We keep getting asked by partner labs for a soft walking robot they can study and let visitors handle, so I'd like us to build one: a tethered six-legged walker that runs on air. We'd make about five a year. Pumps, valves and control all stay on the bench. The bench supplies air at up to 3.45 bar through 3 mm bore hose, and vacuum at 0.69 bar below atmosphere through 1 mm bore tube. It must not be possible to plug an air hose into a vacuum line by mistake. Whatever turns the air into motion gets a proof test at 5.52 bar before it's built in.

It walks on a smooth, dry lab floor at 5 mm/s or better. Standing, it has to fit the 330 mm square that our overhead camera sees, with the tether trailing out of one side. Keep it under 650 g without the tether. Whatever touches the floor, or the hand that picks up the body, should be soft. Air parts wear out and burst, so one of those has to be replaceable without throwing the leg away.

Aim for €800 in materials and bought parts per robot, tether included. Watch the bench too: every regulated air outlet I add costs about €300, while a plain on/off vacuum valve is about a tenth of that. We're a small workshop that casts rubber and does 3D printing. There are no machine tools and only one technician, so don't plan on metal moulds or parts that need a lot of fitting by hand.

---

**What the floor asks of a leg**

At the 650 g limit the robot weighs 6.4 N. If two legs step while four stand, each standing foot carries 1.6 N on average. If all six then push back together, each carries 1.06 N. A leg that leans outward turns this into a bending moment at its top, and a soft leg has to hold that moment without a hinge or a motor. This load case sizes the leg.

At 5 mm/s, a gait cycle of 5.4 s needs a stride of 27 mm. I aim for 30.

**One muscle and three brakes in each leg**

Hinges and servos would be strong enough, but they put hard parts and wiring into a robot that people handle. Three air muscles in each leg would bend it any way, but they need 18 regulated outlets. I choose one braided air muscle on the leg's axis, with three cells of glass beads round it. A cell under vacuum locks. When the muscle pulls, the leg bends away from the locked side; with no cell locked it only shortens. That takes six regulators and 18 on/off valves, and saves 12 regulators at €300, less the cheap valves.

The barrel is 25 mm across and 80 long, with walls and webs of 1.5 mm. Each cell has 72 mm² of section, centred 7.7 mm from the axis. With a friction angle of 30° the beads bear twice the vacuum: 2 × 0.069 × 72 = 10 N. In tension they hold only two thirds of the vacuum, 3.3 N. With all three cells locked and the muscle pulling about 17 N, a standing leg holds 2 × 10 × 3.85 + 3.3 × 7.7 = 102 N mm, or about 0.10 N m. Driven about one locked cell, it gives 0.077 N m in that cell's own plane.

A web faces the leg's outer side, so the cells lie front, inner and rear. Turning on the front cell then gives 0.067 N m fore and aft, where the stride is, and 0.038 in and out.

**Splay, gait and the 330 mm square**

The legs lean 37° from upright. The middle feet set the width: 2 × (59 to the hip + 75 of leg + 10.5 of foot) = 289 mm. At 45° the robot would still fit the square at 314 mm, but a straight corner leg would see 1.6 N × 73 mm = 0.117 N m at the cells' root, more than it holds. At 37° the lever is 63 mm and the moment 0.10, which still leaves nothing in hand.

For walking, the legs curve inward. The feet then stand at most 42 mm outboard of the cells' root, and a standing leg sees 0.067 N m. A tripod gait would be quicker, but its lone middle leg carries 3.0 N at 38 mm, or 0.114 N m, which is too much. So the legs step in pairs.

In the sweep a leg sees 1.06 N × 42 mm, less about 0.012 N m that its own weight takes off: 0.033 N m against 0.038. Fore and aft the worst is the rear leg, 1.06 N × 30 mm = 0.032 against 0.067.

**A muscle that can be changed**

The muscle is a latex tube in polyester braid, 90 mm between its plugs. I estimate 80 N at full length and 6 N left after 22 mm of stroke; the postures use up to 18. It swells to 10.4 mm, so the bore is 10.5.

Casting the muscle into the leg would be simpler, but a burst would scrap the leg, and latex stops this silicone from curing. Instead it slides in from the foot. The upper plug's head is 8 mm across and the neck bores are 9. A cord through an eye in its nose draws it up into the hip collar, where a 2 mm steel pin holds it under a rubber boot. The lower plug's 15 mm head bears on the end of the ankle neck.

At 5.52 bar the pull is about 130 N: 7.3 MPa in the lower plug's bored 5 mm shank, and 130 / (2 × 3.14) = 21 MPa of shear in the pin.

The pull would drive a bare 15 mm neck into the rubber inside the cells. Each neck therefore ends in a pierced 22 mm flange, cast into its cap, which spreads the load over the cells.

The swelling muscle pushes air out of the bore. It leaves through a slot in the lower plug and the gap round the air line in the foot, π/4 × (3² − 2.5²) = 2.2 mm², which must stay free of glue.

**A hard frame inside a soft body**

Legs fixed only to skin and foam would tilt under load. A nylon frame of seven beams joins six keyed sockets. The beams are 4 × 9 mm; a leg's 0.14 N m at its socket gives 140 / 54 = 2.6 MPa. Each socket sets its leg's lean, its direction and the turn of its cells, so the technician needs no jig. One M3 screw holds each leg. Flexible foam and a 1.5 mm silicone skin in two halves cover the frame, with a glued band at the seam.

**Thirty legs a year, all alike**

All six legs use the same cast and printed parts, so one set of hand-poured moulds serves both rows. That suits the €800 and rules out metal tools. The rubber castings are silicone: very soft for the barrel, firmer for caps and skins, firmest for the feet. Silicone cures well against sintered nylon, so collars and necks are printed in it, and the frame with them. The plugs need smooth sealing shanks and are printed in tough resin. The filters are laser-cut nylon cloth with 40 micron openings, against beads of 100 to 150. Screws, inserts, pins, barbs, tube, braid and bands are bought.

**Twenty-four lines**

Each leg has three silicone vacuum lines, 1 × 2 mm, and one air line in polyurethane, 1.5 × 2.5, because silicone would swell at 3.45 bar. They loop at the ankle, and rubber bands hold them to the barrel, which keeps the tether's drag off the ports. The air lines end in reducing connectors for 3 mm bore hose. Three turns of cord tie each line on there, because a soft vacuum line could be stretched over the 2.1 mm barb that a lost air line would bare.

The vacuum connectors' barbs are 1.6 mm across and their hubs 2.5, so an air hose hangs loose on both. Over a 3.6 mm hub it could be forced, since it also goes over its own 4 mm barb. A 4 mm slice of silicone tube sits on every hub as a sleeve and keeps the hard nylon off the floor. It is 6 mm across, twice the air hose's bore, so the hose doesn't go over it.

**Building and opening it**

1. Cast the caps over their necks. Bind each muscle to its plugs and prove it.
2. Bed the filters on the ankle cap, glue on the barrel, pour and tap down the beads, and close with the hip cap.
3. Draw in the muscle, pin it, and stretch on boot and foot. Push the air line through the foot onto its barb, glue in the vacuum lines, and band all four to the barrel.
4. Push the legs through the lower skin into the frame and screw them down. Add foam, seam band and upper skin, then the connectors and their sleeves, and tie on the air lines.

To remove a muscle, pull off the air line and the foot, roll the boot back and push out the pin. To draw a new one in, the leg must come off. Its screw is reached through a 6 mm slit in the back, which is glued shut afterwards. To change an air line, cut its tie at the connector and tie the new line on.

**Check against the brief**

- **330 mm square:** met, about 290 mm across and just over 200 along, with the line loops at the ankles.
- **650 g:** met on an estimate of 550 g, which leaves 100 g for the missing pads; to be weighed.
- **5 mm/s:** to be tested. 30 mm in 5.4 s is 5.6 mm/s, but bead creep from stride to stride isn't worked out, the valve times need tuning, and the restrictors that the air lines need may stretch the cycle past the 30 / 5 = 6 s allowed.
- **Bench supplies:** met; the leg is sized at 3.45 bar and −0.69 bar.
- **5.52 bar proof:** to be tested on every muscle.
- **No mix-up of hoses:** met. A 3 mm air hose hangs loose on the 1.6 mm vacuum barbs and, with 3 − 2.5 = 0.5 mm to spare, on the hubs behind them. The air lines are tied on, so no air connector bares the 2.1 mm barb that a soft vacuum line could be stretched over.
- **Soft where touched:** met for the feet, and for the tether, whose hard nylon connectors lie in silicone sleeves. At a lean of 37° the hard plug's edge still clears the floor by about 4 mm. Over the hips the foam is notched, so the sockets can be felt through the skin, and there the body misses. Soft pads must cover them, each slit above its screw so that the leg can still come off. How thick they must be, and how far the back has to rise to make room, is still to be worked out.
- **Replaceable air parts:** met for the muscle and its air line, at the price of the slit. The bead cells are glued shut and their lines glued in, so a leak there still costs the leg. Whether the brief means these too is still to be asked; if so, both need joints that open.
- **Few regulators:** six, one a leg.
- **€800:** not costed. Shared moulds, printed parts and stock fittings serve it, but a priced parts list, tether included, has to come before release.
- **Five a year, one technician:** the moulds and keyed sockets suit it; hours not costed, so the first leg's build must be timed.

Weak spots: the robot sags when the vacuum fails, so the bench needs a vacuum tank with a non-return valve, still to be sized. The first steps from straight legs load them unevenly, and would take about 0.105 N m at 650 g, more than the 0.10 they hold. The legs must be curved inward before the robot is set down; the model's motion still starts from straight legs. The beads' friction angle is assumed, and has to be measured. A leg swung alone beyond about 48° brushes its neighbour, so the control must stop it short of that. A torn bladder gives more air than the vent passes, so the bench needs a stop button. A hand may be too slow for that, so each air connector also needs a restrictor that lets through no more than the vent can pass; its bore has to be worked out and tried with a bladder that bursts at 3.45 bar, because the air already in the muscle comes out at once, and it may slow the steps. Some slack lines hang under the belly, down to about 33 mm from the floor, and must be tied up so that they can't snag.

The model that follows has no restrictors and no pads over the sockets. Both hold up its release.

design.py (build123d, millimetres) builds the pieces and their assembly, and ends with product, the parts list, where each made piece names the folder of its shop programs. Its other words: bodies: what moves as one, the first standing still; joins: how the copies of a body hold; joints: a tree, each at 0 in the pose drawn; cables: drawn only; order: each copy with the way it comes from, and how far; show: about six seconds of the product at work; slings: cloth or cord fast to two bodies; in_place: wound, tied or threaded where it sits; yearly: how many are made in a year; spec: the ratings, loads, sizes and flows of such a product; drives: what moves each axis; balances: it walks, flies, swims or balances. Part 1 of 2:

FILE: design.py
"""Six-legged soft walker. Each leg is one braided air muscle inside three bead-filled cells that a vacuum locks."""
import functools
import math

from build123d import *


# Body: a cushion of foam in a silicone skin of two halves; the sprue on its crown is trimmed off
BODY_LENGTH, BODY_WIDTH = 112, 122
RIM_FULLNESS, POLE_FULLNESS = 4.1, 2.6  # of the outline in plan: 2 is an ellipse, 6 nearly square
BACK_HEIGHT, BACK_FULLNESS = 17, 2.4
LOBE_HEIGHT, LOBE_REACH = 1.5, 18  # the back swells over each hip
BELLY_DEPTH, BELLY_FULLNESS = 29, 2.6
SEAM_Z, SEAM_HEIGHT, SEAM_PROUD, SEAM_DIP = 122.5, 5, 1.2, 4.5  # the seam arches over the hips and dips between them
CREASE_WIDTH, CREASE_DEPTH = 1, 0.4  # a fine seam runs along the middle of the belly
SKIN = 1.5
CORE_PLAY, FRAME_PLAY, NOTCH_WIDTH = 0.1, 0.5, 20  # of the foam in the skin, round the frame, and at each hip

# Hips: two mirrored rows of three
CORNER_HIP_X, CORNER_HIP_Y, MIDDLE_HIP_Y = 47, 49, 59
SPLAY = 37  # from upright
FAN = (-20, -7, 32)  # how far the front, middle and rear legs stand turned toward +x
SEAT_FLARE, SKIN_GRIP = 6, 0.25  # the mouth of the skin's dish round each collar, and how far its hole is stretched by the peg

# Frame: it carries the legs' moments from hip to hip, and its keyed sockets set each leg's splay, fan and turn
PEG_D, PEG_FLAT, PEG_OFFSET, PEG = 9, 3.5, 2.5, 20  # the collar's peg stands toward the leg's inner side, and ends this far above the ball's centre
SOCKET, SOCKET_WALL, SOCKET_FLOOR = 10, 1.8, 2.5
BEAM_WIDTH, BEAM_HEIGHT, BEAM_TOP = 4, 9, 1  # its top lies over the seam's middle
SCREW_D, SCREW, SCREW_HOLE_D, SCREW_HEAD_D, SCREW_HEAD, SCREW_KEY = 3, 8, 3.4, 5.7, 1.65, 2  # ISO 7380 M3 x 8
INSERT_D, INSERT, INSERT_HOLE = 4, 6, 7.5  # heat-set insert M3 x 6
DRIVER_D = 7.5  # room over each screw

# Leg: each ..._AT is a distance down its axis from the centre of the hip's ball
BOOT_AT, HIP_CAP_AT, BARREL_AT, ANKLE_CAP_AT, NECK_AT, FOOT_AT, TOE_AT = 5, 13, 20, 100, 108, 112, 125
BARREL_D, NECK_D, BOOT_D, BOOT_TOP_D, ANKLE_LIP_D = 25, 15, 23, 20, 27
FOOT_D, FOOT_RIM_D = 21, 22
BOOT_ROUND, ANKLE_ROUND = 2.5, 1
FLUTES, FLUTE_R, FLUTE_DEPTH, FLUTE_LAND = 30, 0.5, 0.25, 0.5  # the fine ribbing of the dark necks
CELLS, CELL_AT = 3, 60  # the first cell's angle from the leg's outer side
BORE_D, WALL, CELL_CORNER = 10.5, 1.5, 0.8  # the bore clears the muscle at full stroke
WEB_LINE_R, WEB_LINE_DEPTH = 0.6, 0.3
TONGUE, TONGUE_LEAD_IN, WELL_D, FILTER = 2, 0.4, 2, 0.2
VACUUM_PORT_AT, AIR_PORT_AT = 103, 124
PORT_WAYS = [(0, 1, 0), (-1, 0, 0), (0, -1, 0)]  # along the mould's axes, for its side pins
SPOUT_D, SPOUT_TIP_D, SPOUT = 5.6, 4.2, 8  # the cone round each vacuum line, from the middle of its well
LINE_SEAT, PASSAGE_D, PORT_LEAD_IN = 6, 1.3, 0.3  # the line stops on a shoulder short of the well

# Each cap is cast over the pierced flange of its stiff neck, which spreads the muscle's pull across the cells
# The hip cap's mould holds the collar by its peg, so that on every leg the peg's flat faces the web between the two outer cells
FLANGE_D, FLANGE, HIP_FLANGE_AT, ANKLE_FLANGE_AT = 22, 1.5, 14.5, 105.5
KEY_HOLES, KEY_HOLE_D, KEY_HOLE_R = 9, 2, 9
NECK_BORE_D = 9  # passes the blind plug and the bindings with their knots
CAP_BORE_D = 11  # leaves a land on each neck's end for the mould's pin to shut on

# Muscle: its braid lies at 22 degrees to the axis and is 5.6 across at rest, 8.7 after 12 of stroke and 10.4 after 22
MUSCLE, TOP_HEAD_AT = 90, 11  # its length between the plugs, and the blind plug's shoulder
BLADDER_BORE, BLADDER_WALL, BRAID_WALL = 4, 0.5, 0.3
BOUND_WALL = 0.35  # the bladder, stretched on a plug and squeezed by the cord
SHANK_D, SHANK, RING_D, RING_RAMP = 5, 8, 6, 1
BLIND_HEAD_D, BLIND_HEAD, BLIND_FLAT = 8, 8, 2.5  # the flat lines its cross slot up with the collar's hole
NOSE, NOSE_SLANT = 5.5, 45  # the head's slanted end rides on the pocket's ledge and turns the flat into line
EYE_D, EYE_UNDER_TIP, EYE_RELIEF, DRAW_HOLE_D = 1.5, 3.5, 0.8, 2.5  # a loop of cord through the nose draws the muscle up the leg, and leaves through the peg
POCKET_PLAY, OVERTRAVEL = 0.3, 1  # of the head in the collar: to each side, and past its working place
PIN_D, PIN, PIN_AT, PIN_PLAY, PIN_SLOT = 2, 14, 7, 0.4, 1.5  # ISO 2338 2 x 14, under the boot; the plug's slot lets it in anywhere along the overtravel
PORTED_HEAD_D, PORTED_HEAD, PILOT = NECK_D, 9, 2  # bears on the whole end of the ankle neck
HEAD_FLAT = 6  # turns the foot's hole to the plug's barb
BARB_NOTCH, BARB_SUNK = 6, 1  # the barb's tip lies under the plug's skin, so that the foot slides over it untouched
AIR_PORT_D = 3  # the foot's hole leads the air line straight onto the barb; it is left unglued, as the vent's mouth
VENT_LENGTH, VENT_WIDTH, VENT_R = 4, 1.6, 4.2  # a slot into the barb's notch lets out the air that the muscle displaces in the barrel's bore, or leaks into it
AIRWAY_D, INLET_D, INLET, FITTING_SEAT = 1.5, 2.5, 7, 3.5  # the inlet runs on behind the barb, so that no epoxy reaches the airway
FITTING_D, FITTING_SHANK, FITTING_COLLAR_D, FITTING_COLLAR, EPOXY_GAP = 3, 3, 4.5, 1.5, 0.1  # hose barb with a plain shank
CORD_D, CORD_TURNS = 0.5, 10  # wound at 12 N
GRIP = 0.94  # foot and boot are stretched over the necks and hold by that alone, so that a worn muscle can be changed
LEAD_IN, GLUE_GAP, PLAY = 0.5, 0.15, 0.15  # gap and play to each side

# Lines, bands and connectors
VACUUM_LINE_D, AIR_LINE_D, BAND_D = 2, 2.5, 1.4
UNION_D, AIR_UNION_D, UNION_HUB = 2.5, 4.4, 4  # an air hose, of 3 bore, hangs loose on a vacuum connector's hub
SLEEVE_D, SLEEVE_BORE, AIR_SLEEVE_BORE = 6, 2, 4  # silicone tube over each hub: soft on the floor, and too thick for an air hose to go over
TIE_TURNS = 3  # of cord round each air line, between its connector's hub and the barb's crest
# Barbs: bore, tip, stem and crest across, and length; for tube of 1, 1.5 and 3 bore
VACUUM_BARB, AIR_BARB, SUPPLY_BARB = (0.6, 0.9, 1.2, 1.6, 4), (1, 1.4, 1.7, 2.1, 4), (2, 2.8, 3.2, 4, 6)

BARREL = ANKLE_CAP_AT - BARREL_AT
MIDDLE_AT = (BARREL_AT + ANKLE_CAP_AT) / 2
MUSCLE_AT, PILOT_AT = TOP_HEAD_AT + SHANK + MUSCLE / 2, TOP_HEAD_AT + 2 * SHANK + MUSCLE
BOTTOM_HEAD_AT = PILOT_AT + PILOT
CELL_INNER_R, CELL_OUTER_R = BORE_D / 2 + WALL, BARREL_D / 2 - WALL
CELL_R = (CELL_INNER_R + CELL_OUTER_R) / 2
CELL_ANGLES = [CELL_AT + 360 / CELLS * k for k in range(CELLS)]
CHARGE = (BARREL - 2 * TONGUE - FILTER) / 2
BOUND_R = SHANK_D / 2 + BOUND_WALL + BRAID_WALL
HIP_Z = FOOT_D / 2 + TOE_AT * math.cos(math.radians(SPLAY))
BALL_R = NECK_D / 2
NOTCH_FLOOR = PORTED_HEAD_D / 2 - BARB_SUNK - AIR_BARB[-1] - FITTING_COLLAR
UPWARD = (Align.CENTER, Align.CENTER, Align.MIN)
DOWNWARD = (Align.CENTER, Align.CENTER, Align.MAX)

# Each leg: its side (-1 or 1) and its place in the row (-1, 0 or 1)
STANCE = {"A1": (-1, -1), "A2": (-1, 0), "A3": (-1, 1), "B1": (1, -1), "B2": (1, 0), "B3": (1, 1)}


def hip(side, row):
    """A leg's own frame: z up its axis, x on its outer side."""
    centre = (row * CORNER_HIP_X, side * (CORNER_HIP_Y if row else MIDDLE_HIP_Y), HIP_Z)
    return Pos(centre) * Rot(0, 0, side * (90 - FAN[row + 1])) * Rot(0, -SPLAY, 0)


def polar(angle, radius, at):
    """A point on a leg, by angle from its outer side, radius, and distance down it."""
    return Vector(radius, 0, -at).rotate(Axis.Z, angle)


def on(place, point):
    return (place * Pos(point)).position


def along(place, way):
    return on(place, way) - place.position


LEGS = {leg: hip(*stance) for leg, stance in STANCE.items()}
SEATS = [Pos(0, 0, -SEAM_Z) * place for place in LEGS.values()]


def flatted(diameter, flat, grow=0.0):
    """A round section with one flat, on its +x side."""
    with BuildSketch() as sketch:
        Circle(diameter / 2 + grow)
        with Locations((flat + grow, 0)):
            Rectangle(diameter, 2 * diameter, align=(Align.MIN, Align.CENTER), mode=Mode.SUBTRACT)
    return sketch.sketch


def on_peg(height):
    return Vector(-PEG_OFFSET, 0, height)


def peg(start, end, grow=0.0):
    """The keyed section of a hip's peg, between two heights over the ball's centre."""
    with BuildPart() as part:
        extrude(Pos(on_peg(start)) * flatted(PEG_D, PEG_FLAT, grow), amount=end - start)
    return part.part


# ---------------------------------------------------------------- body, about the middle of its seam

def nearness(x, y):
    """1 over a hip, and 0 far from all of them."""
    return sum(math.exp(-(math.hypot(x - seat.position.X, y - seat.position.Y) / LOBE_REACH) ** 2) for seat in SEATS)


def plan(inset=0.0, z=0.0, size=1.0, swell=0.0, dip=0.0):
    """The body's outline at height z: inset from the rim, then shrunk to size, rounder as it shrinks, raised by swell near the hips and lowered by dip between them."""
    fullness = POLE_FULLNESS + (RIM_FULLNESS - POLE_FULLNESS) * size ** 4
    points = []
    for k in range(40):
        c, s = math.cos(k * math.pi / 20), math.sin(k * math.pi / 20)
        reach = size * (abs(c) ** fullness + abs(s) ** fullness) ** (-1 / fullness)
        x, y = BODY_LENGTH / 2 * reach * c, BODY_WIDTH / 2 * reach * s
        near = nearness(x / size, y / size)
        points.append((x - inset * reach * c, y - inset * reach * s, z + swell * near - dip * (1 - near)))
    return Wire([Edge.make_spline(points, periodic=True, parameters=list(range(41)))])


@functools.cache
def cushion(inset=0.0):
    """The whole body, lofted from the belly's pole to the back's."""
    sections = []
    for k in range(-12, 13):
        rise, fullness, swell = (BACK_HEIGHT - inset, BACK_FULLNESS, LOBE_HEIGHT) if k > 0 else (inset - BELLY_DEPTH, BELLY_FULLNESS, 0)
        lean, fade = math.radians(86) * abs(k) / 12, math.pi * min(1, abs(k) / 10)
        c, s = math.cos(lean), math.sin(lean)
        reach = (c ** fullness + s ** fullness) ** (-1 / fullness)
        sections.append(plan(inset, rise * reach * s, reach * c, swell * math.sin(fade) ** 2, SEAM_DIP * math.cos(fade / 2) ** 2))
    return Solid.make_loft(sections)


@functools.cache
def layer(low, high):
    """What lies between two heights over the seam's wavy middle."""
    grid = [[(x, y, low - SEAM_DIP * (1 - nearness(x, y))) for y in range(-75, 76, 5)] for x in range(-70, 71, 5)]
    return Solid.extrude(Face.make_surface_from_array_of_points(grid, tol=0.05), (0, 0, high - low))


def seat(grow=0.0):
    """The dish that takes a hip collar's round end."""
    ball = BALL_R + grow
    with BuildPart() as part:
        with BuildSketch(Plane.XZ):
            with BuildLine():
                rim = CenterArc((0, 0), ball, SEAT_FLARE, 90 - SEAT_FLARE) @ 0
                Polyline(rim, (rim.X + (rim.Y + HIP_CAP_AT) * math.tan(math.radians(SEAT_FLARE)), -HIP_CAP_AT), (0, -HIP_CAP_AT), (0, ball))
            make_face()
        revolve(axis=Axis.Z)
    return part.part


@functools.cache
def seated_cushion(inset=0.0):
    """The body less its six dishes; with an inset, the room inside that skin."""
    with BuildPart() as part:
        add(cushion(inset))
        with Locations(*SEATS):
            add(seat(inset), mode=Mode.SUBTRACT)
    return part.part


def peg_holes():
    return [place * peg(0, PEG - SOCKET, -SKIN_GRIP) for place in SEATS]


def make_upper_skin():
    with BuildPart() as part:
        add(cushion())
        add(layer(SEAM_HEIGHT / 2, 2 * BACK_HEIGHT), mode=Mode.INTERSECT)
        add(cushion(SKIN), mode=Mode.SUBTRACT)
    return part.part


@functools.cache
def creased_cushion():
    """The body's outside, with the seam along its belly."""
    with BuildPart() as crease:
        Box(2 * BODY_LENGTH, CREASE_WIDTH, 2 * BELLY_DEPTH, align=DOWNWARD)
        add(cushion(CREASE_DEPTH), mode=Mode.SUBTRACT)
    with BuildPart() as part:
        add(seated_cushion())
        add(crease.part, mode=Mode.SUBTRACT)
    return part.part


def make_lower_skin():
    """A soft cover only: each dish lies between a collar and the frame's socket."""
    with BuildPart() as part:
        add(creased_cushion())
        add(layer(-2 * BELLY_DEPTH, -SEAM_HEIGHT / 2), mode=Mode.INTERSECT)
        add(seated_cushion(SKIN), mode=Mode.SUBTRACT)
        add(peg_holes(), mode=Mode.SUBTRACT)
    return part.part


def seam_bead():
    """The seam band's rounded outside, which runs on into the body above and below it."""
    return Solid.make_loft([plan(SEAM_PROUD * (k * k - 1), k * SEAM_HEIGHT / 2, dip=SEAM_DIP) if abs(k) < 3 else plan(SEAM_PROUD * (k * k - 1), k * SEAM_HEIGHT - SEAM_DIP / 2) for k in range(-3, 4)])


def make_seam_band():
    with BuildPart() as part:
        add(seam_bead())
        add(layer(-SEAM_HEIGHT / 2, SEAM_HEIGHT / 2), mode=Mode.INTERSECT)
        add(cushion(SKIN), mode=Mode.SUBTRACT)
    return part.part


# The middle of each socket in plan, by side and place in the row
NODES = {stance: on(place, on_peg(PEG - SOCKET / 2)).project_to_plane(Plane.XY) for stance, place in zip(STANCE.values(), SEATS)}


def beams(width):
    """The frame in plan: a beam between each two neighbouring or opposite hips."""
    spans = [(NODES[-1, row], NODES[1, row]) for row in (-1, 0, 1)] + [(NODES[side, 0], NODES[side, row]) for side in (-1, 1) for row in (-1, 1)]
    with BuildSketch() as sketch:
        for a, b in spans:
            SlotCenterPoint((a + b) / 2, b, width)
    return sketch.sketch


def make_frame():
    """Seven beams join six keyed sockets; a screw draws each peg onto its socket's floor."""
    mouth, top = PEG - SOCKET, PEG + SOCKET_FLOOR
    with BuildPart() as bore:
        add(peg(mouth, PEG, PLAY))
        extrude(Pos(on_peg(mouth)) * flatted(PEG_D, PEG_FLAT, PLAY + LEAD_IN), amount=LEAD_IN, taper=45)
        with Locations(on_peg(mouth)):
            Cylinder(NOTCH_WIDTH / 2, SOCKET, align=DOWNWARD)
            Cylinder(SCREW_HOLE_D / 2, top - mouth, align=UPWARD)
        with Locations(on_peg(top)):
            Cylinder(DRIVER_D / 2, BEAM_HEIGHT, align=UPWARD)
    with BuildPart() as part:
        extrude(Pos(0, 0, BEAM_TOP) * beams(BEAM_WIDTH), amount=BEAM_HEIGHT, dir=(0, 0, -1))
        with Locations(*SEATS):
            add(peg(mouth, top, PLAY + SOCKET_WALL))
            add(bore.part, mode=Mode.SUBTRACT)
    return part.part


def beam_slots():
    """The foam's slots for the beams, open below."""
    with BuildPart() as part:
        extrude(Pos(0, 0, BEAM_TOP) * beams(BEAM_WIDTH + 2 * FRAME_PLAY), amount=BEAM_TOP + BELLY_DEPTH + 1, dir=(0, 0, -1))
    return part.part


def make_foam_core():  # it drops over the frame from above, and is notched at each hip
    with BuildPart() as part:
        add(cushion(SKIN + CORE_PLAY))
        with BuildSketch():
            for (side, row), node in NODES.items():
                SlotCenterPoint(node + (0, side * NOTCH_WIDTH / 2), node, NOTCH_WIDTH)
                if row:
                    SlotCenterPoint(node + (row * NOTCH_WIDTH / 2, 0), node, NOTCH_WIDTH)
        extrude(amount=BELLY_DEPTH, both=True, mode=Mode.SUBTRACT)
        add(beam_slots(), mode=Mode.SUBTRACT)
    return part.part


# ---------------------------------------------------------------- barrel, caps and cells

@functools.cache
def cell(inset=0.0):
    """The section of one cell, which lies about +x."""
    with BuildSketch() as sketch:
        Circle(CELL_OUTER_R - inset)
        Circle(CELL_INNER_R + inset, mode=Mode.SUBTRACT)
        with PolarLocations(CELL_R, CELLS, 180 / CELLS):
            Rectangle(CELL_R, WALL + 2 * inset, mode=Mode.SUBTRACT)
        fillet(sketch.vertices().filter_by(lambda v: abs(v.Y) > 0.1 and v.X > 0), CELL_CORNER - inset)
    return sketch.faces().sort_by(Axis.X)[-1]


def cells(inset=0.0):
    with BuildSketch() as sketch:
        with PolarLocations(0, CELLS, CELL_AT):
            add(cell(inset))
    return sketch.sketch


def make_barrel():
    """Three cells round the muscle's bore; a fine line runs down the skin at each web."""
    with BuildPart() as part:
        with BuildSketch():
            Circle(BARREL_D / 2)
            Circle(BORE_D / 2, mode=Mode.SUBTRACT)
            with PolarLocations(BARREL_D / 2 + WEB_LINE_R - WEB_LINE_DEPTH, CELLS):
                Circle(WEB_LINE_R, mode=Mode.SUBTRACT)
        extrude(amount=BARREL)
        extrude(cells(), amount=BARREL, dir=(0, 0, 1), mode=Mode.SUBTRACT)
    return part.part


def flange(z):
    """A neck's flange, from z upward; the cap's rubber runs through its holes."""
    with BuildPart() as part:
        with BuildSketch(Plane.XY.offset(z)):
            Circle(FLANGE_D / 2)
            with PolarLocations(KEY_HOLE_R, KEY_HOLES):
                Circle(KEY_HOLE_D / 2, mode=Mode.SUBTRACT)
        extrude(amount=FLANGE)
    return part.part


def hip_cap_blank():
    with BuildPart() as part:
        Cylinder(BARREL_D / 2, BARREL_AT - HIP_CAP_AT, align=UPWARD)
        fillet(part.edges().sort_by(Axis.Z)[-1], (BARREL_D - BOOT_D) / 2)
        extrude(cells(GLUE_GAP), amount=TONGUE, dir=(0, 0, -1))
        chamfer(part.edges().group_by(Axis.Z)[0], TONGUE_LEAD_IN)
    return part.part


def make_hip_cap():
    """Cast over the hip collar's flange; closes the cells from above with three tongues."""
    under = BARREL_AT - HIP_FLANGE_AT - FLANGE
    with BuildPart() as part:
        add(hip_cap_blank())
        Hole(CAP_BORE_D / 2)
        add(flange(under), mode=Mode.SUBTRACT)
        with Locations((0, 0, under)):
            Cylinder(NECK_D / 2, BARREL_AT - HIP_CAP_AT, align=UPWARD, mode=Mode.SUBTRACT)
    return part.part


def port_plane(k):
    """At the middle of the kth cell's well, and looking out through its port."""
    return Plane(polar(CELL_ANGLES[k], CELL_R, VACUUM_PORT_AT - ANKLE_CAP_AT), z_dir=PORT_WAYS[k])


def vacuum_port(length):
    """Along z from the well: a passage, then the seat of the line with room for adhesive, and its lead-in."""
    bore, shoulder = VACUUM_LINE_D / 2 + GLUE_GAP, SPOUT - LINE_SEAT
    with BuildPart() as part:
        with BuildSketch(Plane.XZ):
            Polygon((0, 0), (PASSAGE_D / 2, 0), (PASSAGE_D / 2, shoulder), (bore, shoulder), (bore, SPOUT - PORT_LEAD_IN),
                    (bore + PORT_LEAD_IN, SPOUT), (bore + PORT_LEAD_IN, length), (0, length), align=None)
        revolve(axis=Axis.Z)
    return part.part


def ankle_cap_blank():
    flare = VACUUM_PORT_AT - ANKLE_CAP_AT
    with BuildPart() as part:
        with BuildSketch(Plane.XZ):
            Polygon((0, 0), (0, ANKLE_CAP_AT - NECK_AT), (ANKLE_LIP_D / 2, ANKLE_CAP_AT - NECK_AT), (ANKLE_LIP_D / 2, -flare), (BARREL_D / 2, 0), align=None)
        revolve(axis=Axis.Z)
        fillet(part.edges().filter_by(GeomType.CIRCLE).sort_by(Axis.Z)[0], ANKLE_ROUND)
        extrude(cells(GLUE_GAP), amount=TONGUE, dir=(0, 0, 1))
        chamfer(part.edges().group_by(Axis.Z)[-1], TONGUE_LEAD_IN)
        with Locations(*[port_plane(k) for k in range(CELLS)]):
            Cone(SPOUT_D / 2, SPOUT_TIP_D / 2, SPOUT, align=UPWARD)
    return part.part


def wells():
    depth = TONGUE + VACUUM_PORT_AT - ANKLE_CAP_AT + WELL_D / 2
    return [Solid.make_cylinder(WELL_D / 2, depth, Plane(polar(angle, CELL_R, depth - TONGUE))) for angle in CELL_ANGLES]


def make_ankle_cap():
    """Cast over the ankle neck's flange; closes the cells from below, and under each lies a well with a port in the side."""
    over = ANKLE_CAP_AT - ANKLE_FLANGE_AT
    with BuildPart() as part:
        add(ankle_cap_blank())
        Hole(CAP_BORE_D / 2)
        add(flange(over - FLANGE), mode=Mode.SUBTRACT)
        with Locations((0, 0, over)):
            Cylinder(NECK_D / 2, NECK_AT - ANKLE_CAP_AT, align=DOWNWARD, mode=Mode.SUBTRACT)
        add(wells(), mode=Mode.SUBTRACT)
        with Locations(*[port_plane(k) for k in range(CELLS)]):
            add(vacuum_port(SPOUT + 1), mode=Mode.SUBTRACT)
    return part.part


def make_filter():  # nylon cloth with openings of 40 microns, glued on a tongue all round its well
    with BuildPart() as part:
        extrude(cell(GLUE_GAP), amount=FILTER, dir=(0, 0, 1))
    return part.part


def make_glass_bead_charge():
    with BuildPart() as part:
        extrude(cells(), amount=CHARGE, dir=(0, 0, 1))
    return part.part


# ---------------------------------------------------------------- muscle

def shank_line():
    """Radius and distance from the head, along a plug's shank and over its raised ring."""
    return [(SHANK_D / 2, 0), (SHANK_D / 2, SHANK - 3 * RING_RAMP), (RING_D / 2, SHANK - 2 * RING_RAMP), (RING_D / 2, SHANK - RING_RAMP), (BLADDER_BORE / 2, SHANK)]


def bladder_faces():
    """The bladder's inner and outer face as fitted, from one end to the middle: radius, and distance from the middle."""
    inner = [(r, MUSCLE / 2 + SHANK - z) for r, z in shank_line()]
    return inner, [(r + BOUND_WALL, z) for r, z in inner[:-1]] + [(BLADDER_BORE / 2 + BLADDER_WALL, MUSCLE / 2)]


def sleeve(inner, outer):
    """A layer of the muscle between two faces, about its middle."""
    inner, outer = (half + [(r, -z) for r, z in reversed(half)] for half in (inner, outer))
    with BuildPart() as part:
        with BuildSketch(Plane.XZ):
            Polygon(*inner, *reversed(outer), align=None)
        revolve(axis=Axis.Z)
    return part.part


def make_bladder():
    return sleeve(*bladder_faces())


def make_braid():
    _, under = bladder_faces()
    return sleeve(under, [(r + BRAID_WALL, z) for r, z in under])


def shank():
    """The end of a plug that the muscle is bound on, from z = 0 upward."""
    with BuildPart() as part:
        with BuildSketch(Plane.XZ):
            Polygon((0, SHANK), (0, 0), *shank_line(), align=None)
        revolve(axis=Axis.Z)
    return part.part


def blind_head(grow=0.0):
    """The blind plug's head, from its shoulder at z = 0 upward; the nose rises away from the flat."""
    with BuildPart() as part:
        extrude(flatted(BLIND_HEAD_D, BLIND_FLAT, grow), amount=BLIND_HEAD + NOSE)
        split(bisect_by=Plane((BLIND_FLAT, 0, BLIND_HEAD), z_dir=Vector(0, 0, 1).rotate(Axis.Y, NOSE_SLANT)), keep=Keep.BOTTOM)
    return part.part


def make_blind_plug():
    """Its head is slim enough to be drawn up the finished leg by the eye in its nose, and is pinned in the hip collar. Its shank points to -z."""
    eye = BLIND_HEAD + NOSE - EYE_UNDER_TIP
    with BuildPart() as part:
        add(blind_head())
        with BuildSketch(Plane.XZ):
            Polygon((-BLIND_HEAD_D / 2, eye - EYE_D), (EYE_RELIEF - BLIND_HEAD_D / 2, eye - EYE_D + EYE_RELIEF), (EYE_RELIEF - BLIND_HEAD_D / 2, BLIND_HEAD + NOSE),
                    (-BLIND_HEAD_D / 2, BLIND_HEAD + NOSE), align=None)
        extrude(amount=BLIND_HEAD_D, both=True, mode=Mode.SUBTRACT)
        with BuildSketch(Plane.YZ):
            with Locations((0, eye)):
                Circle(EYE_D / 2)
            with Locations((0, TOP_HEAD_AT - PIN_AT - PIN_SLOT / 2)):
                SlotCenterToCenter(PIN_SLOT, PIN_D + PIN_PLAY, rotation=90)
        extrude(amount=BLIND_HEAD_D, both=True, mode=Mode.SUBTRACT)
        add(shank(), rotation=(180, 0, 0))
    return part.part


def make_ported_plug():
    """Its pilot enters the ankle neck, and its shoulder, at z = 0, hands the muscle's pull to it. The air passes from behind the barb up through the shank, and the barrel's bore breathes through the vent."""
    inlet = Vector(NOTCH_FLOOR, 0, BOTTOM_HEAD_AT - AIR_PORT_AT)
    behind, root = inlet - (INLET - AIRWAY_D / 2, 0, 0), Vector(0, 0, PILOT)
    with BuildPart() as part:
        extrude(Rot(0, 0, 90) * flatted(PORTED_HEAD_D, HEAD_FLAT), amount=-PORTED_HEAD)
        chamfer(part.edges().group_by(Axis.Z)[0], 2 * LEAD_IN)
        Cylinder(NECK_BORE_D / 2 - PLAY, PILOT, align=UPWARD)
        chamfer(part.edges().group_by(Axis.Z)[-1], LEAD_IN)
        with Locations((0, 0, PILOT)):
            add(shank())
        with Locations(inlet + (0, 0, BARB_NOTCH / 2)):
            Box(PORTED_HEAD_D, BARB_NOTCH, PORTED_HEAD, align=(Align.MIN, Align.CENTER, Align.MAX), mode=Mode.SUBTRACT)
        with BuildSketch(Plane.XY.offset(PILOT)):
            with Locations((VENT_R, 0)):
                SlotOverall(VENT_LENGTH, VENT_WIDTH, rotation=90)
        extrude(amount=inlet.Z - PILOT, mode=Mode.SUBTRACT)
        with Locations(Plane(inlet, z_dir=(1, 0, 0))):
            Hole(INLET_D / 2, INLET)
            CounterSinkHole(FITTING_D / 2 + EPOXY_GAP, FITTING_D / 2 + EPOXY_GAP + PORT_LEAD_IN, FITTING_SEAT, 90)
        with Locations(root + (0, 0, SHANK)):
            Hole(AIRWAY_D / 2, SHANK + AIRWAY_D / 2)
        with Locations(Plane(behind, z_dir=root - behind)):
            Cylinder(PASSAGE_D / 2, (root - behind).length, align=UPWARD, mode=Mode.SUBTRACT)
    return part.part


def make_binding(under=BOUND_R, turns=CORD_TURNS):
    with BuildPart() as part:
        with BuildSketch(Plane.XZ):
            with Locations((under, 0)):
                Rectangle(CORD_D * 0.7, CORD_D * turns, align=Align.MIN)
            with Locations(*[(under + CORD_D * 0.55, CORD_D * (k + 0.5)) for k in range(turns)]):
                Circle(CORD_D * 0.45)
        revolve(axis=Axis.Z)
    return part.part


# ---------------------------------------------------------------- hip and foot

def flutes(low, high):
    with BuildPart() as part:
        with BuildSketch(Plane.XY.offset(low)):
            with PolarLocations(NECK_D / 2 + FLUTE_R - FLUTE_DEPTH, FLUTES, 180 / FLUTES):
                Circle(FLUTE_R)
        extrude(amount=high - low)
    return part.part


def collar_blank():
    """The hip collar's stem: a round-ended neck, and the keyed peg on it."""
    end = -HIP_FLANGE_AT - FLANGE
    with BuildPart() as part:
        with BuildSketch(Plane.XZ):
            with BuildLine():
                CenterArc((0, 0), BALL_R, 0, 90)
                Polyline((BALL_R, 0), (BALL_R, end), (0, end), (0, BALL_R))
            make_face()
        revolve(axis=Axis.Z)
        add(peg(0, PEG))
    return part.part


def make_hip_collar():
    """The dark neck at the hip: one stiff stem from its flange in the hip cap to its keyed peg in the frame. The draw hole runs from the pocket up through the peg's insert."""
    end, ledge = -HIP_FLANGE_AT - FLANGE, OVERTRAVEL + POCKET_PLAY - TOP_HEAD_AT
    with BuildPart() as part:
        add(collar_blank())
        chamfer(part.edges().group_by(Axis.Z)[-1], LEAD_IN)
        add(flutes(-BOOT_AT, BALL_R / 2), mode=Mode.SUBTRACT)
        add(flange(end))
        with Locations(on_peg(PEG)):
            CounterBoreHole(DRAW_HOLE_D / 2, INSERT_D / 2, INSERT_HOLE, PEG)
        with BuildSketch(Plane.XZ):
            Polygon((0, end), (NECK_BORE_D / 2 + PORT_LEAD_IN, end), (NECK_BORE_D / 2, end + PORT_LEAD_IN), (NECK_BORE_D / 2, ledge - PORT_LEAD_IN),
                    (NECK_BORE_D / 2 - PORT_LEAD_IN, ledge), (0, ledge), align=None)
        revolve(axis=Axis.Z, mode=Mode.SUBTRACT)
        with Locations((0, 0, OVERTRAVEL - TOP_HEAD_AT)):
            add(blind_head(POCKET_PLAY), mode=Mode.SUBTRACT)
        with Locations(Plane((BALL_R, 0, -PIN_AT), z_dir=(1, 0, 0))):
            CounterSinkHole((PIN_D + PIN_PLAY) / 2, (PIN_D + PIN_PLAY) / 2 + PORT_LEAD_IN, NECK_D, 90)
    return part.part


def make_hip_boot():
    """The sleeve that is stretched over the collar and keeps the anchor pin in; it rolls back to free it."""
    with BuildPart() as part:
        Cone(BOOT_D / 2, BOOT_TOP_D / 2, HIP_CAP_AT - BOOT_AT, align=UPWARD)
        fillet(part.edges().sort_by(Axis.Z)[-1], BOOT_ROUND)
        with Locations(Plane.XY.rotated((180, 0, 0))):
            CounterSinkHole(GRIP * NECK_D / 2, NECK_D / 2 + LEAD_IN, counter_sink_angle=90)
    return part.part


def make_ankle_neck():
    """The dark neck at the ankle, from the end that the ported plug bears on to its flange in the ankle cap."""
    length = BOTTOM_HEAD_AT - ANKLE_FLANGE_AT
    with BuildPart() as part:
        Cylinder(NECK_D / 2, length, align=UPWARD)
        add(flange(length - FLANGE))
        Hole(NECK_BORE_D / 2)
        bore_ends = part.edges().filter_by(GeomType.CIRCLE).filter_by(lambda edge: abs(edge.radius - NECK_BORE_D / 2) < 0.01).sort_by(Axis.Z)
        chamfer(bore_ends[0], LEAD_IN)
        chamfer(bore_ends[-1], PORT_LEAD_IN)
        add(flutes(0, BOTTOM_HEAD_AT - NECK_AT - FLUTE_LAND), mode=Mode.SUBTRACT)
    return part.part


def air_port(length):
    """Along x from the foot's axis: the air line's hole, with a lead-in at the skin."""
    bore, mouth = AIR_PORT_D / 2, FOOT_D / 2 - LEAD_IN
    with BuildPart() as part:
        with BuildSketch(Plane.XY.offset(TOE_AT - AIR_PORT_AT)):
            Polygon((0, 0), (length, 0), (length, bore + LEAD_IN), (mouth, bore + LEAD_IN), (mouth - LEAD_IN, bore), (0, bore), align=None)
        revolve(axis=Axis((0, 0, TOE_AT - AIR_PORT_AT), (1, 0, 0)))
    return part.part


def foot_blank():
    """About the centre of its dome."""
    top, floor, bore = TOE_AT - FOOT_AT, TOE_AT - BOTTOM_HEAD_AT, GRIP * NECK_D / 2
    with BuildPart() as part:
        with BuildSketch(Plane.YZ):
            with BuildLine():
                RadiusArc((FOOT_D / 2, 0), (0, -FOOT_D / 2), FOOT_D / 2)
                Polyline((0, -FOOT_D / 2), (0, floor), (bore, floor), (bore, top - 2 * LEAD_IN), (bore + 2 * LEAD_IN, top), (FOOT_RIM_D / 2, top), (FOOT_D / 2, 0))
            make_face()
        revolve(axis=Axis.Z)
        extrude(Pos(0, 0, floor) * Rot(0, 0, 90) * flatted(2 * bore, HEAD_FLAT), amount=-PORTED_HEAD, mode=Mode.SUBTRACT)
    return part.part


def make_foot():
    with BuildPart() as part:
        add(foot_blank())
        add(air_port(FOOT_D), mode=Mode.SUBTRACT)
    return part.part


# ---------------------------------------------------------------- fasteners and fittings, each along z

def make_hip_screw():
    with BuildPart() as part:
        with BuildSketch(Plane.XZ):
            with BuildLine():
                Polyline((SCREW_HEAD_D / 4, SCREW_HEAD), (0, SCREW_HEAD), (0, -SCREW), (SCREW_D / 2, -SCREW), (SCREW_D / 2, 0), (SCREW_HEAD_D / 2, 0))
                RadiusArc((SCREW_HEAD_D / 2, 0), (SCREW_HEAD_D / 4, SCREW_HEAD), -SCREW_D)
            make_face()
        revolve(axis=Axis.Z)
        with BuildSketch(Plane.XY.offset(SCREW_HEAD)):
            RegularPolygon(SCREW_KEY / 2, 6, major_radius=False)
        extrude(amount=-0.65 * SCREW_HEAD, mode=Mode.SUBTRACT)
    return part.part


def make_hip_insert():
    with BuildPart() as part:
        Cylinder(INSERT_D / 2, INSERT, align=DOWNWARD)
        Hole(SCREW_D / 2)
    return part.part


def make_anchor_pin():
    with BuildPart() as part:
        Cylinder(PIN_D / 2, PIN, align=UPWARD)
        chamfer(part.edges().filter_by(GeomType.CIRCLE), PORT_LEAD_IN)
    return part.part


def barb_line(barb, root, way=1):
    """Radius and z round a barb, from its root out to its tip and back down its bore."""
    bore, tip, stem, crest, length = barb
    return [(d / 2, root + way * z) for d, z in ((stem, 0), (stem, length / 2), (crest, length / 2), (tip, length), (bore, length), (bore, 0))]


def make_barb_fitting():
    """Its shank points to -z, and its collar stops on the floor of the plug's notch."""
    with BuildPart() as part:
        with BuildSketch(Plane.XZ):
            Polygon((AIR_BARB[0] / 2, -FITTING_SHANK), (FITTING_D / 2, -FITTING_SHANK), (FITTING_D / 2, 0), (FITTING_COLLAR_D / 2, 0), (FITTING_COLLAR_D / 2, FITTING_COLLAR),
                    *barb_line(AIR_BARB, FITTING_COLLAR), align=None)
        revolve(axis=Axis.Z)
    return part.part


def union(diameter, robot_barb, bench_barb):
    """A straight barbed union; the robot's line goes on its -z end."""
    with BuildPart() as part:
        with BuildSketch(Plane.XZ):
            Polygon((diameter / 2, -UNION_HUB / 2), (diameter / 2, UNION_HUB / 2), *barb_line(bench_barb, UNION_HUB / 2), *reversed(barb_line(robot_barb, -UNION_HUB / 2, -1)), align=None)
        revolve(axis=Axis.Z)
    return part.part


def make_tether_connector():
    return union(UNION_D, VACUUM_BARB, VACUUM_BARB)


def make_air_connector():
    return union(AIR_UNION_D, AIR_BARB, SUPPLY_BARB)


def hub_sleeve(bore):
    """A slice of silicone tube, as long as the hub that it is pushed over."""
    with BuildPart() as part:
        Cylinder(SLEEVE_D / 2, UNION_HUB)
        Hole(bore / 2)
    return part.part


def make_vacuum_sleeve():
    return hub_sleeve(SLEEVE_BORE)


def make_air_sleeve():
    return hub_sleeve(AIR_SLEEVE_BORE)


def make_air_line_tie():
    return make_binding(AIR_LINE_D / 2, TIE_TURNS)


# ---------------------------------------------------------------- lines and bands

# The angle round the leg at which its air line leaves the foot and climbs the barrel; the same for the three cells' lines
AIR_ANGLE = {"A1": 10, "A2": -40, "A3": 10, "B1": 10, "B2": 10, "B3": 10}
CELL_LINE_ANGLES = (28, 215, 42)
LAID_TO = 95  # the lines lie on the barrel down to here

# Each band: its leg, the angle at which it passes from turn to turn, and its turns as (distance down the leg, rise and fall, angle of the lowest point)
BANDS = {
    "Orange band A1 upper": ("A1", 150, [(47, 9, -140), (50, 10, -145), (57, 6, -150), (65, 1, -70)]),
    "Orange band A1 lower": ("A1", 150, [(90, 3, -130), (93, 3, -130)]),
    "Orange band A2 upper": ("A2", 130, [(26, 8, -160), (42, 7, 60)]),
    "Orange band A2 lower": ("A2", 130, [(70, 9, 130), (83, 5, 90), (86, 5, 30), (93, 4, 0)]),
    "Orange band A3 upper": ("A3", 100, [(56, 7, 170), (59, 6, 165), (61, 6, 160), (63, 5, 160), (65, 3, 170)]),
    "Orange band A3 lower": ("A3", 100, [(88, 4, -110), (93, 3, -60)]),
    "Orange band B1 upper": ("B1", -60, [(43, 3, -20), (45, 3, -20)]),
    "Orange band B1 lower": ("B1", -60, [(65, 3, -100), (68, 5, 0), (86, 7, 110), (92, 5, 130)]),
    "Orange band B2 upper": ("B2", -50, [(30, 9, 130), (36, 5, 140)]),
    "Orange band B2 lower": ("B2", -50, [(81, 5, 90), (83, 5, 90)]),
    "Orange band B3 upper": ("B3", -10, [(42, 4, -150), (45, 4, -120)]),
    "Orange band B3 lower": ("B3", -10, [(70, 5, -150), (80, 6, -160), (92, 4, -110), (94, 4, -110)]),
}
BAND_STEP, BAND_PASS = 15, 70  # degrees between its points, and to each side of where it passes on


def laid_lines(leg):
    """Angle and diameter of the four lines on a barrel."""
    return [(AIR_ANGLE[leg], AIR_LINE_D)] + [(angle, VACUUM_LINE_D) for angle in CELL_LINE_ANGLES]


@functools.cache
def girth(leg, angle):
    """How far from the axis a taut band runs, over the barrel and its lines."""
    def reach(way):
        return max([BARREL_D / 2] + [(BARREL_D + d) / 2 * math.cos(math.radians(way - at)) + d / 2 for at, d in laid_lines(leg)]) + BAND_D / 2
    return min(reach(angle + off) / math.cos(math.radians(off)) for off in range(-40, 41, 2))


def make_band(name):
    """One rubber band as wound, about the middle of the barrel; it climbs over itself where two turns cross."""
    leg, start, turns = BANDS[name]
    steps, path = 360 // BAND_STEP, []
    for k in range(len(turns) * steps):
        turn, off = round(k / steps), (k - round(k / steps) * steps) * BAND_STEP
        angle, share = start + off, (1 + math.sin(math.pi / 2 * max(-1, min(1, off / BAND_PASS)))) / 2
        before, after = [at + rise * math.cos(math.radians(angle - low)) for at, rise, low in (turns[turn - 1], turns[turn % len(turns)])]
        path.append((angle, before + (after - before) * share))
    lift = [0.0] * len(path)
    for k, (_, at) in enumerate(path):
        for under in range(k % steps, k, steps):
            gaps = [path[(k + j) % len(path)][1] - path[(under + j) % len(path)][1] for j in (-1, 0, 1)]
            gap = 0 if min(gaps) < 0 < max(gaps) else min(map(abs, gaps))
            if gap < 1.1 * BAND_D:
                lift[k] = max(lift[k], lift[under] + math.sqrt((1.1 * BAND_D) ** 2 - gap ** 2))
    lift = [max(lift[k], 0.6 * lift[k - 1], 0.6 * lift[(k + 1) % len(lift)]) for k in range(len(lift))]
    return cord([polar(angle, girth(leg, angle) + up, at - MIDDLE_AT) for (angle, at), up in zip(path, lift)], BAND_D)


def cord(loop, d):  # the bands are round in section
    """An endless round strand through points that wind about z: a smooth patch for each side of each step."""
    sides = ([], [])
    for before, point, after in zip(loop[-1:] + loop, loop, loop[1:] + loop):
        out = (after - before).cross(Vector(0, 0, 1)).normalized()
        across = out.cross(after - before).normalized()
        for side, sign in zip(sides, (1, -1)):
            side.append([point + (across * u + out * v) * (sign * d) for u, v in ((0.5, 0), (0.5, 2 / 3), (-0.5, 2 / 3), (-0.5, 0))])
    patches = []
    for side in sides:
        for rows in zip(side[-1:] + side, side, side[1:] + side, side[2:] + side):
            patches.append(Face.make_bezier_surface([[b, b + (c - a) / 6, c - (e - b) / 6, c] for a, b, c, e in zip(*rows)]))
    with BuildPart() as part:
        add(Solid(Shell(patches)), clean=False)
    return part.part


# The slack loop of each line at the ankle, from its port to the barrel: (angle past the port, radius, distance below the port)
ANKLE_LOOPS = [
    [(0, 15.5, -2), (0, 18, -8), (0, 16.5, -17.5)],
    [(18, 21, 2), (14, 24, 5.5), (5, 25.5, 7.5), (-8, 26, 7), (-22, 24, 2.5)],
    [(3, 20.5, 1), (10, 23, 3), (20, 23.5, 4), (29, 22.5, 3.5), (36, 20.5, 1)],
    [(-9, 22.5, 2), (10, 24, 6), (32, 21.5, 9.5), (59, 20.5, 8), (75, 19, 5), (91, 16, 0)],
]

# The lines that swing wide: (leg, line) gives where it leaves the barrel, and its way from there to the tether
ARCHES = {
    ("A1", 0): (46, [(-65, -70, 100), (-75, -52, 120), (-80, -38, 135), (-75, -32, 143), (-65, -35, 143), (-52, -51, 131), (-39, -63, 115), (-26, -62, 92), (-12, -44, 70), (20, -14, 52)]),
    ("A1", 1): (40, [(-53, -71, 106), (-58, -54, 120), (-60, -33, 130), (-52, -15, 141), (-25, 3, 152), (25, 2, 148), (60, -2, 130), (70, -3, 90)]),
    ("A1", 2): (48, [(-52, -52, 79), (-49, -38, 88), (-48, -25, 78), (-44, -19, 57), (-33, -19, 40), (-14, -17, 34), (25, 0, 36)]),
    ("A1", 3): (40, [(-40, -72, 102), (-40, -63, 120), (-49, -48, 147), (-57, -35, 166), (-57, -25, 173), (-49, -23, 169), (-38, -40, 148), (-30, -64, 123), (-20, -60, 97), (-4, -40, 74), (24, -16, 56)]),
    ("A2", 0): (50, [(-15, -82, 93), (-21, -70, 110), (-24, -61, 131), (-21, -36, 148), (-6, -2, 157), (26, 8, 155), (60, 4, 132), (72, 1, 90)]),
    ("A3", 0): (54, [(70, -70, 97), (76, -50, 113), (81, -28, 119), (82, -12, 106), (77, -7, 80)]),
    ("B1", 2): (52, [(-47, 56, 71), (-50, 42, 69), (-53, 22, 74), (-57, -8, 95), (-60, -25, 120), (-49, -29, 136), (-18, -16, 147), (25, -8, 147), (60, -7, 129), (69, -7, 90)]),
    ("B1", 3): (46, [(-63, 69, 100), (-46, 68, 122), (-28, 61, 139), (-2, 46, 154), (30, 26, 155), (60, 12, 133), (71, 7, 90)]),
    ("B2", 0): (32, [(-5, 78, 111), (0, 65, 135), (14, 44, 151), (38, 26, 150), (61, 17, 130), (70, 11, 90)]),
}
# The others curl round the hip toward the rear, or turn down from the inner side: (angle past the barrel's line, radius, distance down the leg)
CURL, CURL_FROM = [(8, 16, 24), (40, 19.5, 15), (85, 21, 15), (120, 24, 25), (135, 32, 40)], 36
DROP, DROP_FROM = [(0, 15, 37), (0, 21, 31), (0, 29, 33), (0, 36, 41)], 44

# The tether: (x, y, height) along its middle, and the pitch of its lines; on the floor they spread abreast to their connectors
TETHER, TETHER_PITCH = [(78, 4, 34), (100, -10, 14), (130, -22, 8)], 2.8
TETHER_LEGS = ["A3", "A2", "A1", "B1", "B2", "B3"]
SPREAD_X, SPREAD_Y, SPREAD_PITCH = 225, -28, 4.6  # each sleeve clears the lines beside it
CONNECTOR_X = (250, 295, 265, 280, 310)
LINES = 1 + CELLS  # to a leg
STRANDS = LINES * len(LEGS)


def strand(leg, line):
    """A line's place across the tether, from 0 to 23."""
    return LINES * TETHER_LEGS.index(leg) + line


def connector_at(number):
    return Vector(CONNECTOR_X[number % len(CONNECTOR_X)], SPREAD_Y + (number - (STRANDS - 1) / 2) * SPREAD_PITCH, SLEEVE_D / 2)

def line_route(leg, line):
    """The bodies and points of one line, from its port to its connector. Line 0 feeds the muscle, 1 to 3 the cells."""
    place, (side, row), (angle, d) = LEGS[leg], STANCE[leg], laid_lines(leg)[line]
    port, port_at, lying = ([angle] + CELL_ANGLES)[line], VACUUM_PORT_AT if line else AIR_PORT_AT, (BARREL_D + d) / 2
    leaves, arch = ARCHES.get((leg, line), (DROP_FROM if line == 2 else CURL_FROM, None))
    root, way = polar(port, CELL_R if line else NOTCH_FLOOR + FITTING_COLLAR, port_at), Vector(PORT_WAYS[line - 1]) if line else polar(port, 1, 0)
    lower = [root + way * (SPOUT - LINE_SEAT), root + way * SPOUT] if line else [root, polar(port, FOOT_D / 2, port_at)]
    lower += [polar(port + past, r, port_at + below) for past, r, below in ANKLE_LOOPS[line]] + [polar(angle, lying, at) for at in (LAID_TO, MIDDLE_AT + 14)]
    upper = [polar(angle, lying, at) for at in (MIDDLE_AT - 4, leaves)]
    if arch is None:
        inward = side if row == 1 else -side
        upper += [polar(angle + past, r, at) for past, r, at in DROP] if line == 2 else [
            polar(angle + (inward * 150 - angle) * past / CURL[-1][0], r + line, at + line) for past, r, at in CURL]
    number, end = strand(leg, line), connector_at(strand(leg, line))
    across, up = (number // LINES - (len(LEGS) - 1) / 2) * TETHER_PITCH, (line - (LINES - 1) / 2) * TETHER_PITCH
    free = (arch or []) + [(x + across / 2, y + across, z + up) for x, y, z in TETHER] + [(SPREAD_X, end.Y, end.Z), end - (3 * UNION_HUB, 0, 0), end - (UNION_HUB / 2, 0, 0)]
    return ([(f"shank {leg}", on(place, p)) for p in lower] + [(f"thigh {leg}", on(place, p)) for p in upper] + [("body", Vector(p)) for p in free]), len(lower) - 2


def cable(leg, line):
    route, loop = line_route(leg, line)
    points = [p for _, p in route]
    ways = [((b - p).normalized() + (p - a).normalized()) for a, p, b in zip(points, points[1:], points[2:])]
    ways = [points[1] - points[0], *ways, points[-1] - points[-2]]
    ways[1], ways[-3:] = ways[0], [ways[-1]] * 3
    ways[loop:loop + 4] = [along(LEGS[leg], (0, 0, 1))] * 4
    return {"d": laid_lines(leg)[line][1], "finish": "#f1efea silicone hose" if line else "#f1efea polyurethane hose", "through": [[body, p, way.normalized()] for (body, p), way in zip(route, ways)]}


def on_legs(at, flip=0):
    return [place * Pos(0, 0, -at) * Rot(flip, 0, 0) for place in LEGS.values()]


def at_air_ports(at):
    return [place * Rot(0, 0, AIR_ANGLE[leg]) for leg, place in zip(LEGS, on_legs(at))]


def at_pegs(height):
    return [place * Pos(on_peg(height)) for place in LEGS.values()]


def in_cells(at):
    return [place * Rot(0, 0, angle) for place in on_legs(at) for angle in CELL_ANGLES]


def wound(name):
    return LEGS[BANDS[name][0]] * Pos(0, 0, -MIDDLE_AT) * make_band(name)


if __name__ == "__main__":
    hip_collar, hip_boot, hip_cap, barrel, ankle_cap = make_hip_collar(), make_hip_boot(), make_hip_cap(), make_barrel(), make_ankle_cap()
    bladder, braid, blind_plug, ported_plug, binding = make_bladder(), make_braid(), make_blind_plug(), make_ported_plug(), make_binding()
    ankle_neck, foot, cloth, charge = make_ankle_neck(), make_foot(), make_filter(), make_glass_bead_charge()
    screw, insert, pin, fitting = make_hip_screw(), make_hip_insert(), make_anchor_pin(), make_barb_fitting()
    connector, air_connector = make_tether_connector(), make_air_connector()
    vacuum_sleeve, air_sleeve, air_line_tie = make_vacuum_sleeve(), make_air_sleeve(), make_air_line_tie()
    filter_at = ANKLE_CAP_AT - TONGUE
    assembly = Compound(children=[
        Location((0, 0, SEAM_Z)) * make_frame(),  # Frame-1
        Location((0, 0, SEAM_Z)) * make_lower_skin(),  # Lower skin-1
        Location((0, 0, SEAM_Z)) * make_seam_band(),  # Seam band-1
        Location((0, 0, SEAM_Z)) * make_foam_core(),  # Foam core-1
        Location((0, 0, SEAM_Z)) * make_upper_skin(),  # Upper skin-1
        *[place * hip_collar for place in on_legs(0)],  # Hip collar
        *[place * insert for place in at_pegs(PEG)],  # Hip insert
        *[place * screw for place in at_pegs(PEG + SOCKET_FLOOR)],  # Hip screw
        *[place * hip_boot for place in on_legs(HIP_CAP_AT)],  # Hip boot
        *[place * hip_cap for place in on_legs(BARREL_AT)],  # Hip cap
        *[place * barrel for place in on_legs(ANKLE_CAP_AT)],  # Barrel
        *[place * ankle_cap for place in on_legs(ANKLE_CAP_AT)],  # Ankle cap
        *[place * cloth for place in in_cells(filter_at)],  # Filter
        *[place * charge for place in on_legs(filter_at - FILTER) + on_legs(filter_at - FILTER - CHARGE)],  # Glass bead charge
        *[place * bladder for place in on_legs(MUSCLE_AT)],  # Muscle bladder
        *[place * braid for place in on_legs(MUSCLE_AT)],  # Muscle braid
        *[place * blind_plug for place in on_legs(TOP_HEAD_AT)],  # Blind plug
        *[place * Location((-PIN / 2, 0, 0), (0, 90, 0)) * pin for place in on_legs(PIN_AT)],  # Anchor pin
        *[place * ported_plug for place in at_air_ports(BOTTOM_HEAD_AT)],  # Ported plug
        *[place * Location((NOTCH_FLOOR, 0, 0), (0, 90, 0)) * fitting for place in at_air_ports(AIR_PORT_AT)],  # Barb fitting
        *[place * binding for place in on_legs(TOP_HEAD_AT, flip=180) + on_legs(PILOT_AT)],  # Binding
        *[place * ankle_neck for place in on_legs(BOTTOM_HEAD_AT)],  # Ankle neck
        *[place * foot for place in at_air_ports(TOE_AT)],  # Foot
        wound("Orange band A1 upper"),  # Orange band A1 upper-1
        wound("Orange band A1 lower"),  # Orange band A1 lower-1
        wound("Orange band A2 upper"),  # Orange band A2 upper-1
        wound("Orange band A2 lower"),  # Orange band A2 lower-1
        wound("Orange band A3 upper"),  # Orange band A3 upper-1
        wound("Orange band A3 lower"),  # Orange band A3 lower-1
        wound("Orange band B1 upper"),  # Orange band B1 upper-1
        wound("Orange band B1 lower"),  # Orange band B1 lower-1
        wound("Orange band B2 upper"),  # Orange band B2 upper-1
        wound("Orange band B2 lower"),  # Orange band B2 lower-1
        wound("Orange band B3 upper"),  # Orange band B3 upper-1
        wound("Orange band B3 lower"),  # Orange band B3 lower-1
        *[Location(connector_at(number), (0, 90, 0)) * connector for number in range(STRANDS) if number % LINES],  # Tether connector
        *[Location(connector_at(number), (0, 90, 0)) * air_connector for number in range(0, STRANDS, LINES)],  # Air connector
        *[Location(connector_at(number), (0, 90, 0)) * vacuum_sleeve for number in range(STRANDS) if number % LINES],  # Vacuum sleeve
        *[Location(connector_at(number), (0, 90, 0)) * air_sleeve for number in range(0, STRANDS, LINES)],  # Air sleeve
        *[Location(connector_at(number) - (UNION_HUB, 0, 0), (0, 90, 0)) * air_line_tie for number in range(0, STRANDS, LINES)],  # Air line tie
    ])


# ---------------------------------------------------------------- how it is held, put together and moved

WORKING_BAR, PROOF_BAR, VACUUM_BAR = 3.45, 5.52, -0.69  # each muscle is proved on the bench before it goes into its leg
# At 3.45 bar the muscle pulls 80 N at its full length. Less what bladder and barrel take, 32 N are left after 12 of stroke, and 6 N after 22
START_PULL, END_PULL, PROOF_PULL = 80, 6, 130
# The beads, not the muscle, limit the bend. With 30 degrees of friction a locked cell bears twice its vacuum, 10 N, at 7.7 from the axis
SLIP_PULL, LEVER = -2 * VACUUM_BAR / 10 * cell().area, cell().center().X
# The sweep turns on the front cell, whose lever is shared between the two bends: 0.038 N m in and out, and 0.067 fore and aft
LIFT_TORQUE, SWING_TORQUE = (round(SLIP_PULL * LEVER * part(math.radians(CELL_AT)) / 1000, 3) for part in (math.cos, math.sin))
LIFT_PEAK = round(SLIP_PULL * LEVER / 1000, 3)  # 0.077 N m: inward on both outer cells, outward on the inner one; fore and aft there is no more than one cell gives
STROKE, SWING, LIFT = 22, 60, 30
BEND_SPEED, STROKE_SPEED = 50, 35
LIFT_AT = BARREL_AT + TONGUE / 2  # the bend in and out is gathered at the cells' root, where its load is greatest, and the bend fore and aft at their middle

# Gait: two legs step while four stand locked; then all six sweep back together. The front legs step before the middle ones, which would else meet them.
PAIRS = (("A1", "B3"), ("A3", "B1"), ("A2", "B2"))
# A posture is how far the front, inner and rear cells have shortened, for the front, middle and rear legs in turn. Each cell is locked as it reaches its length.
# The legs walk curved inward, with the feet 95, 109 and 94 from the middle, and each row has its own postures, so that all six feet go 30 straight back.
AHEAD = ((11.4, 12.8, 8.0), (11.2, 12.2, 6.5), (13.0, 16.0, 5.7))
MIDWAY = ((11.4, 15.5, 11.2), (11.2, 14.4, 9.9), (13.0, 16.3, 8.9))
BEHIND = ((11.4, 17.9, 14.6), (11.2, 16.3, 13.4), (13.0, 16.3, 11.9))
RAISED = ((17.5, 18, 16.5), (17, 16.5, 15), (18, 16.5, 13))
# In the sweep the front cell stays locked, and the rear and inner cells are vented in turn, eight times each, so that two cells always carry the leg.
# On a floor with no grip, at 550 g, a sweeping leg sees at most 0.023 N m outward (0.038 rated) and 0.027 fore and aft (0.067 rated); two locked cells hold 0.037 in their weakest direction.
# A standing leg, with all three locked, sees 0.052 in the gait and 0.089 in the first steps from straight legs. It holds 0.11 before it gives way, but cannot drive that.
SWEEP_SECONDS, STEP_SECONDS = 2.4, 0.5


def lift(leg):
    return f"lift in and out of leg {leg}"


def flex(leg):
    return f"swing and shortening of leg {leg}"
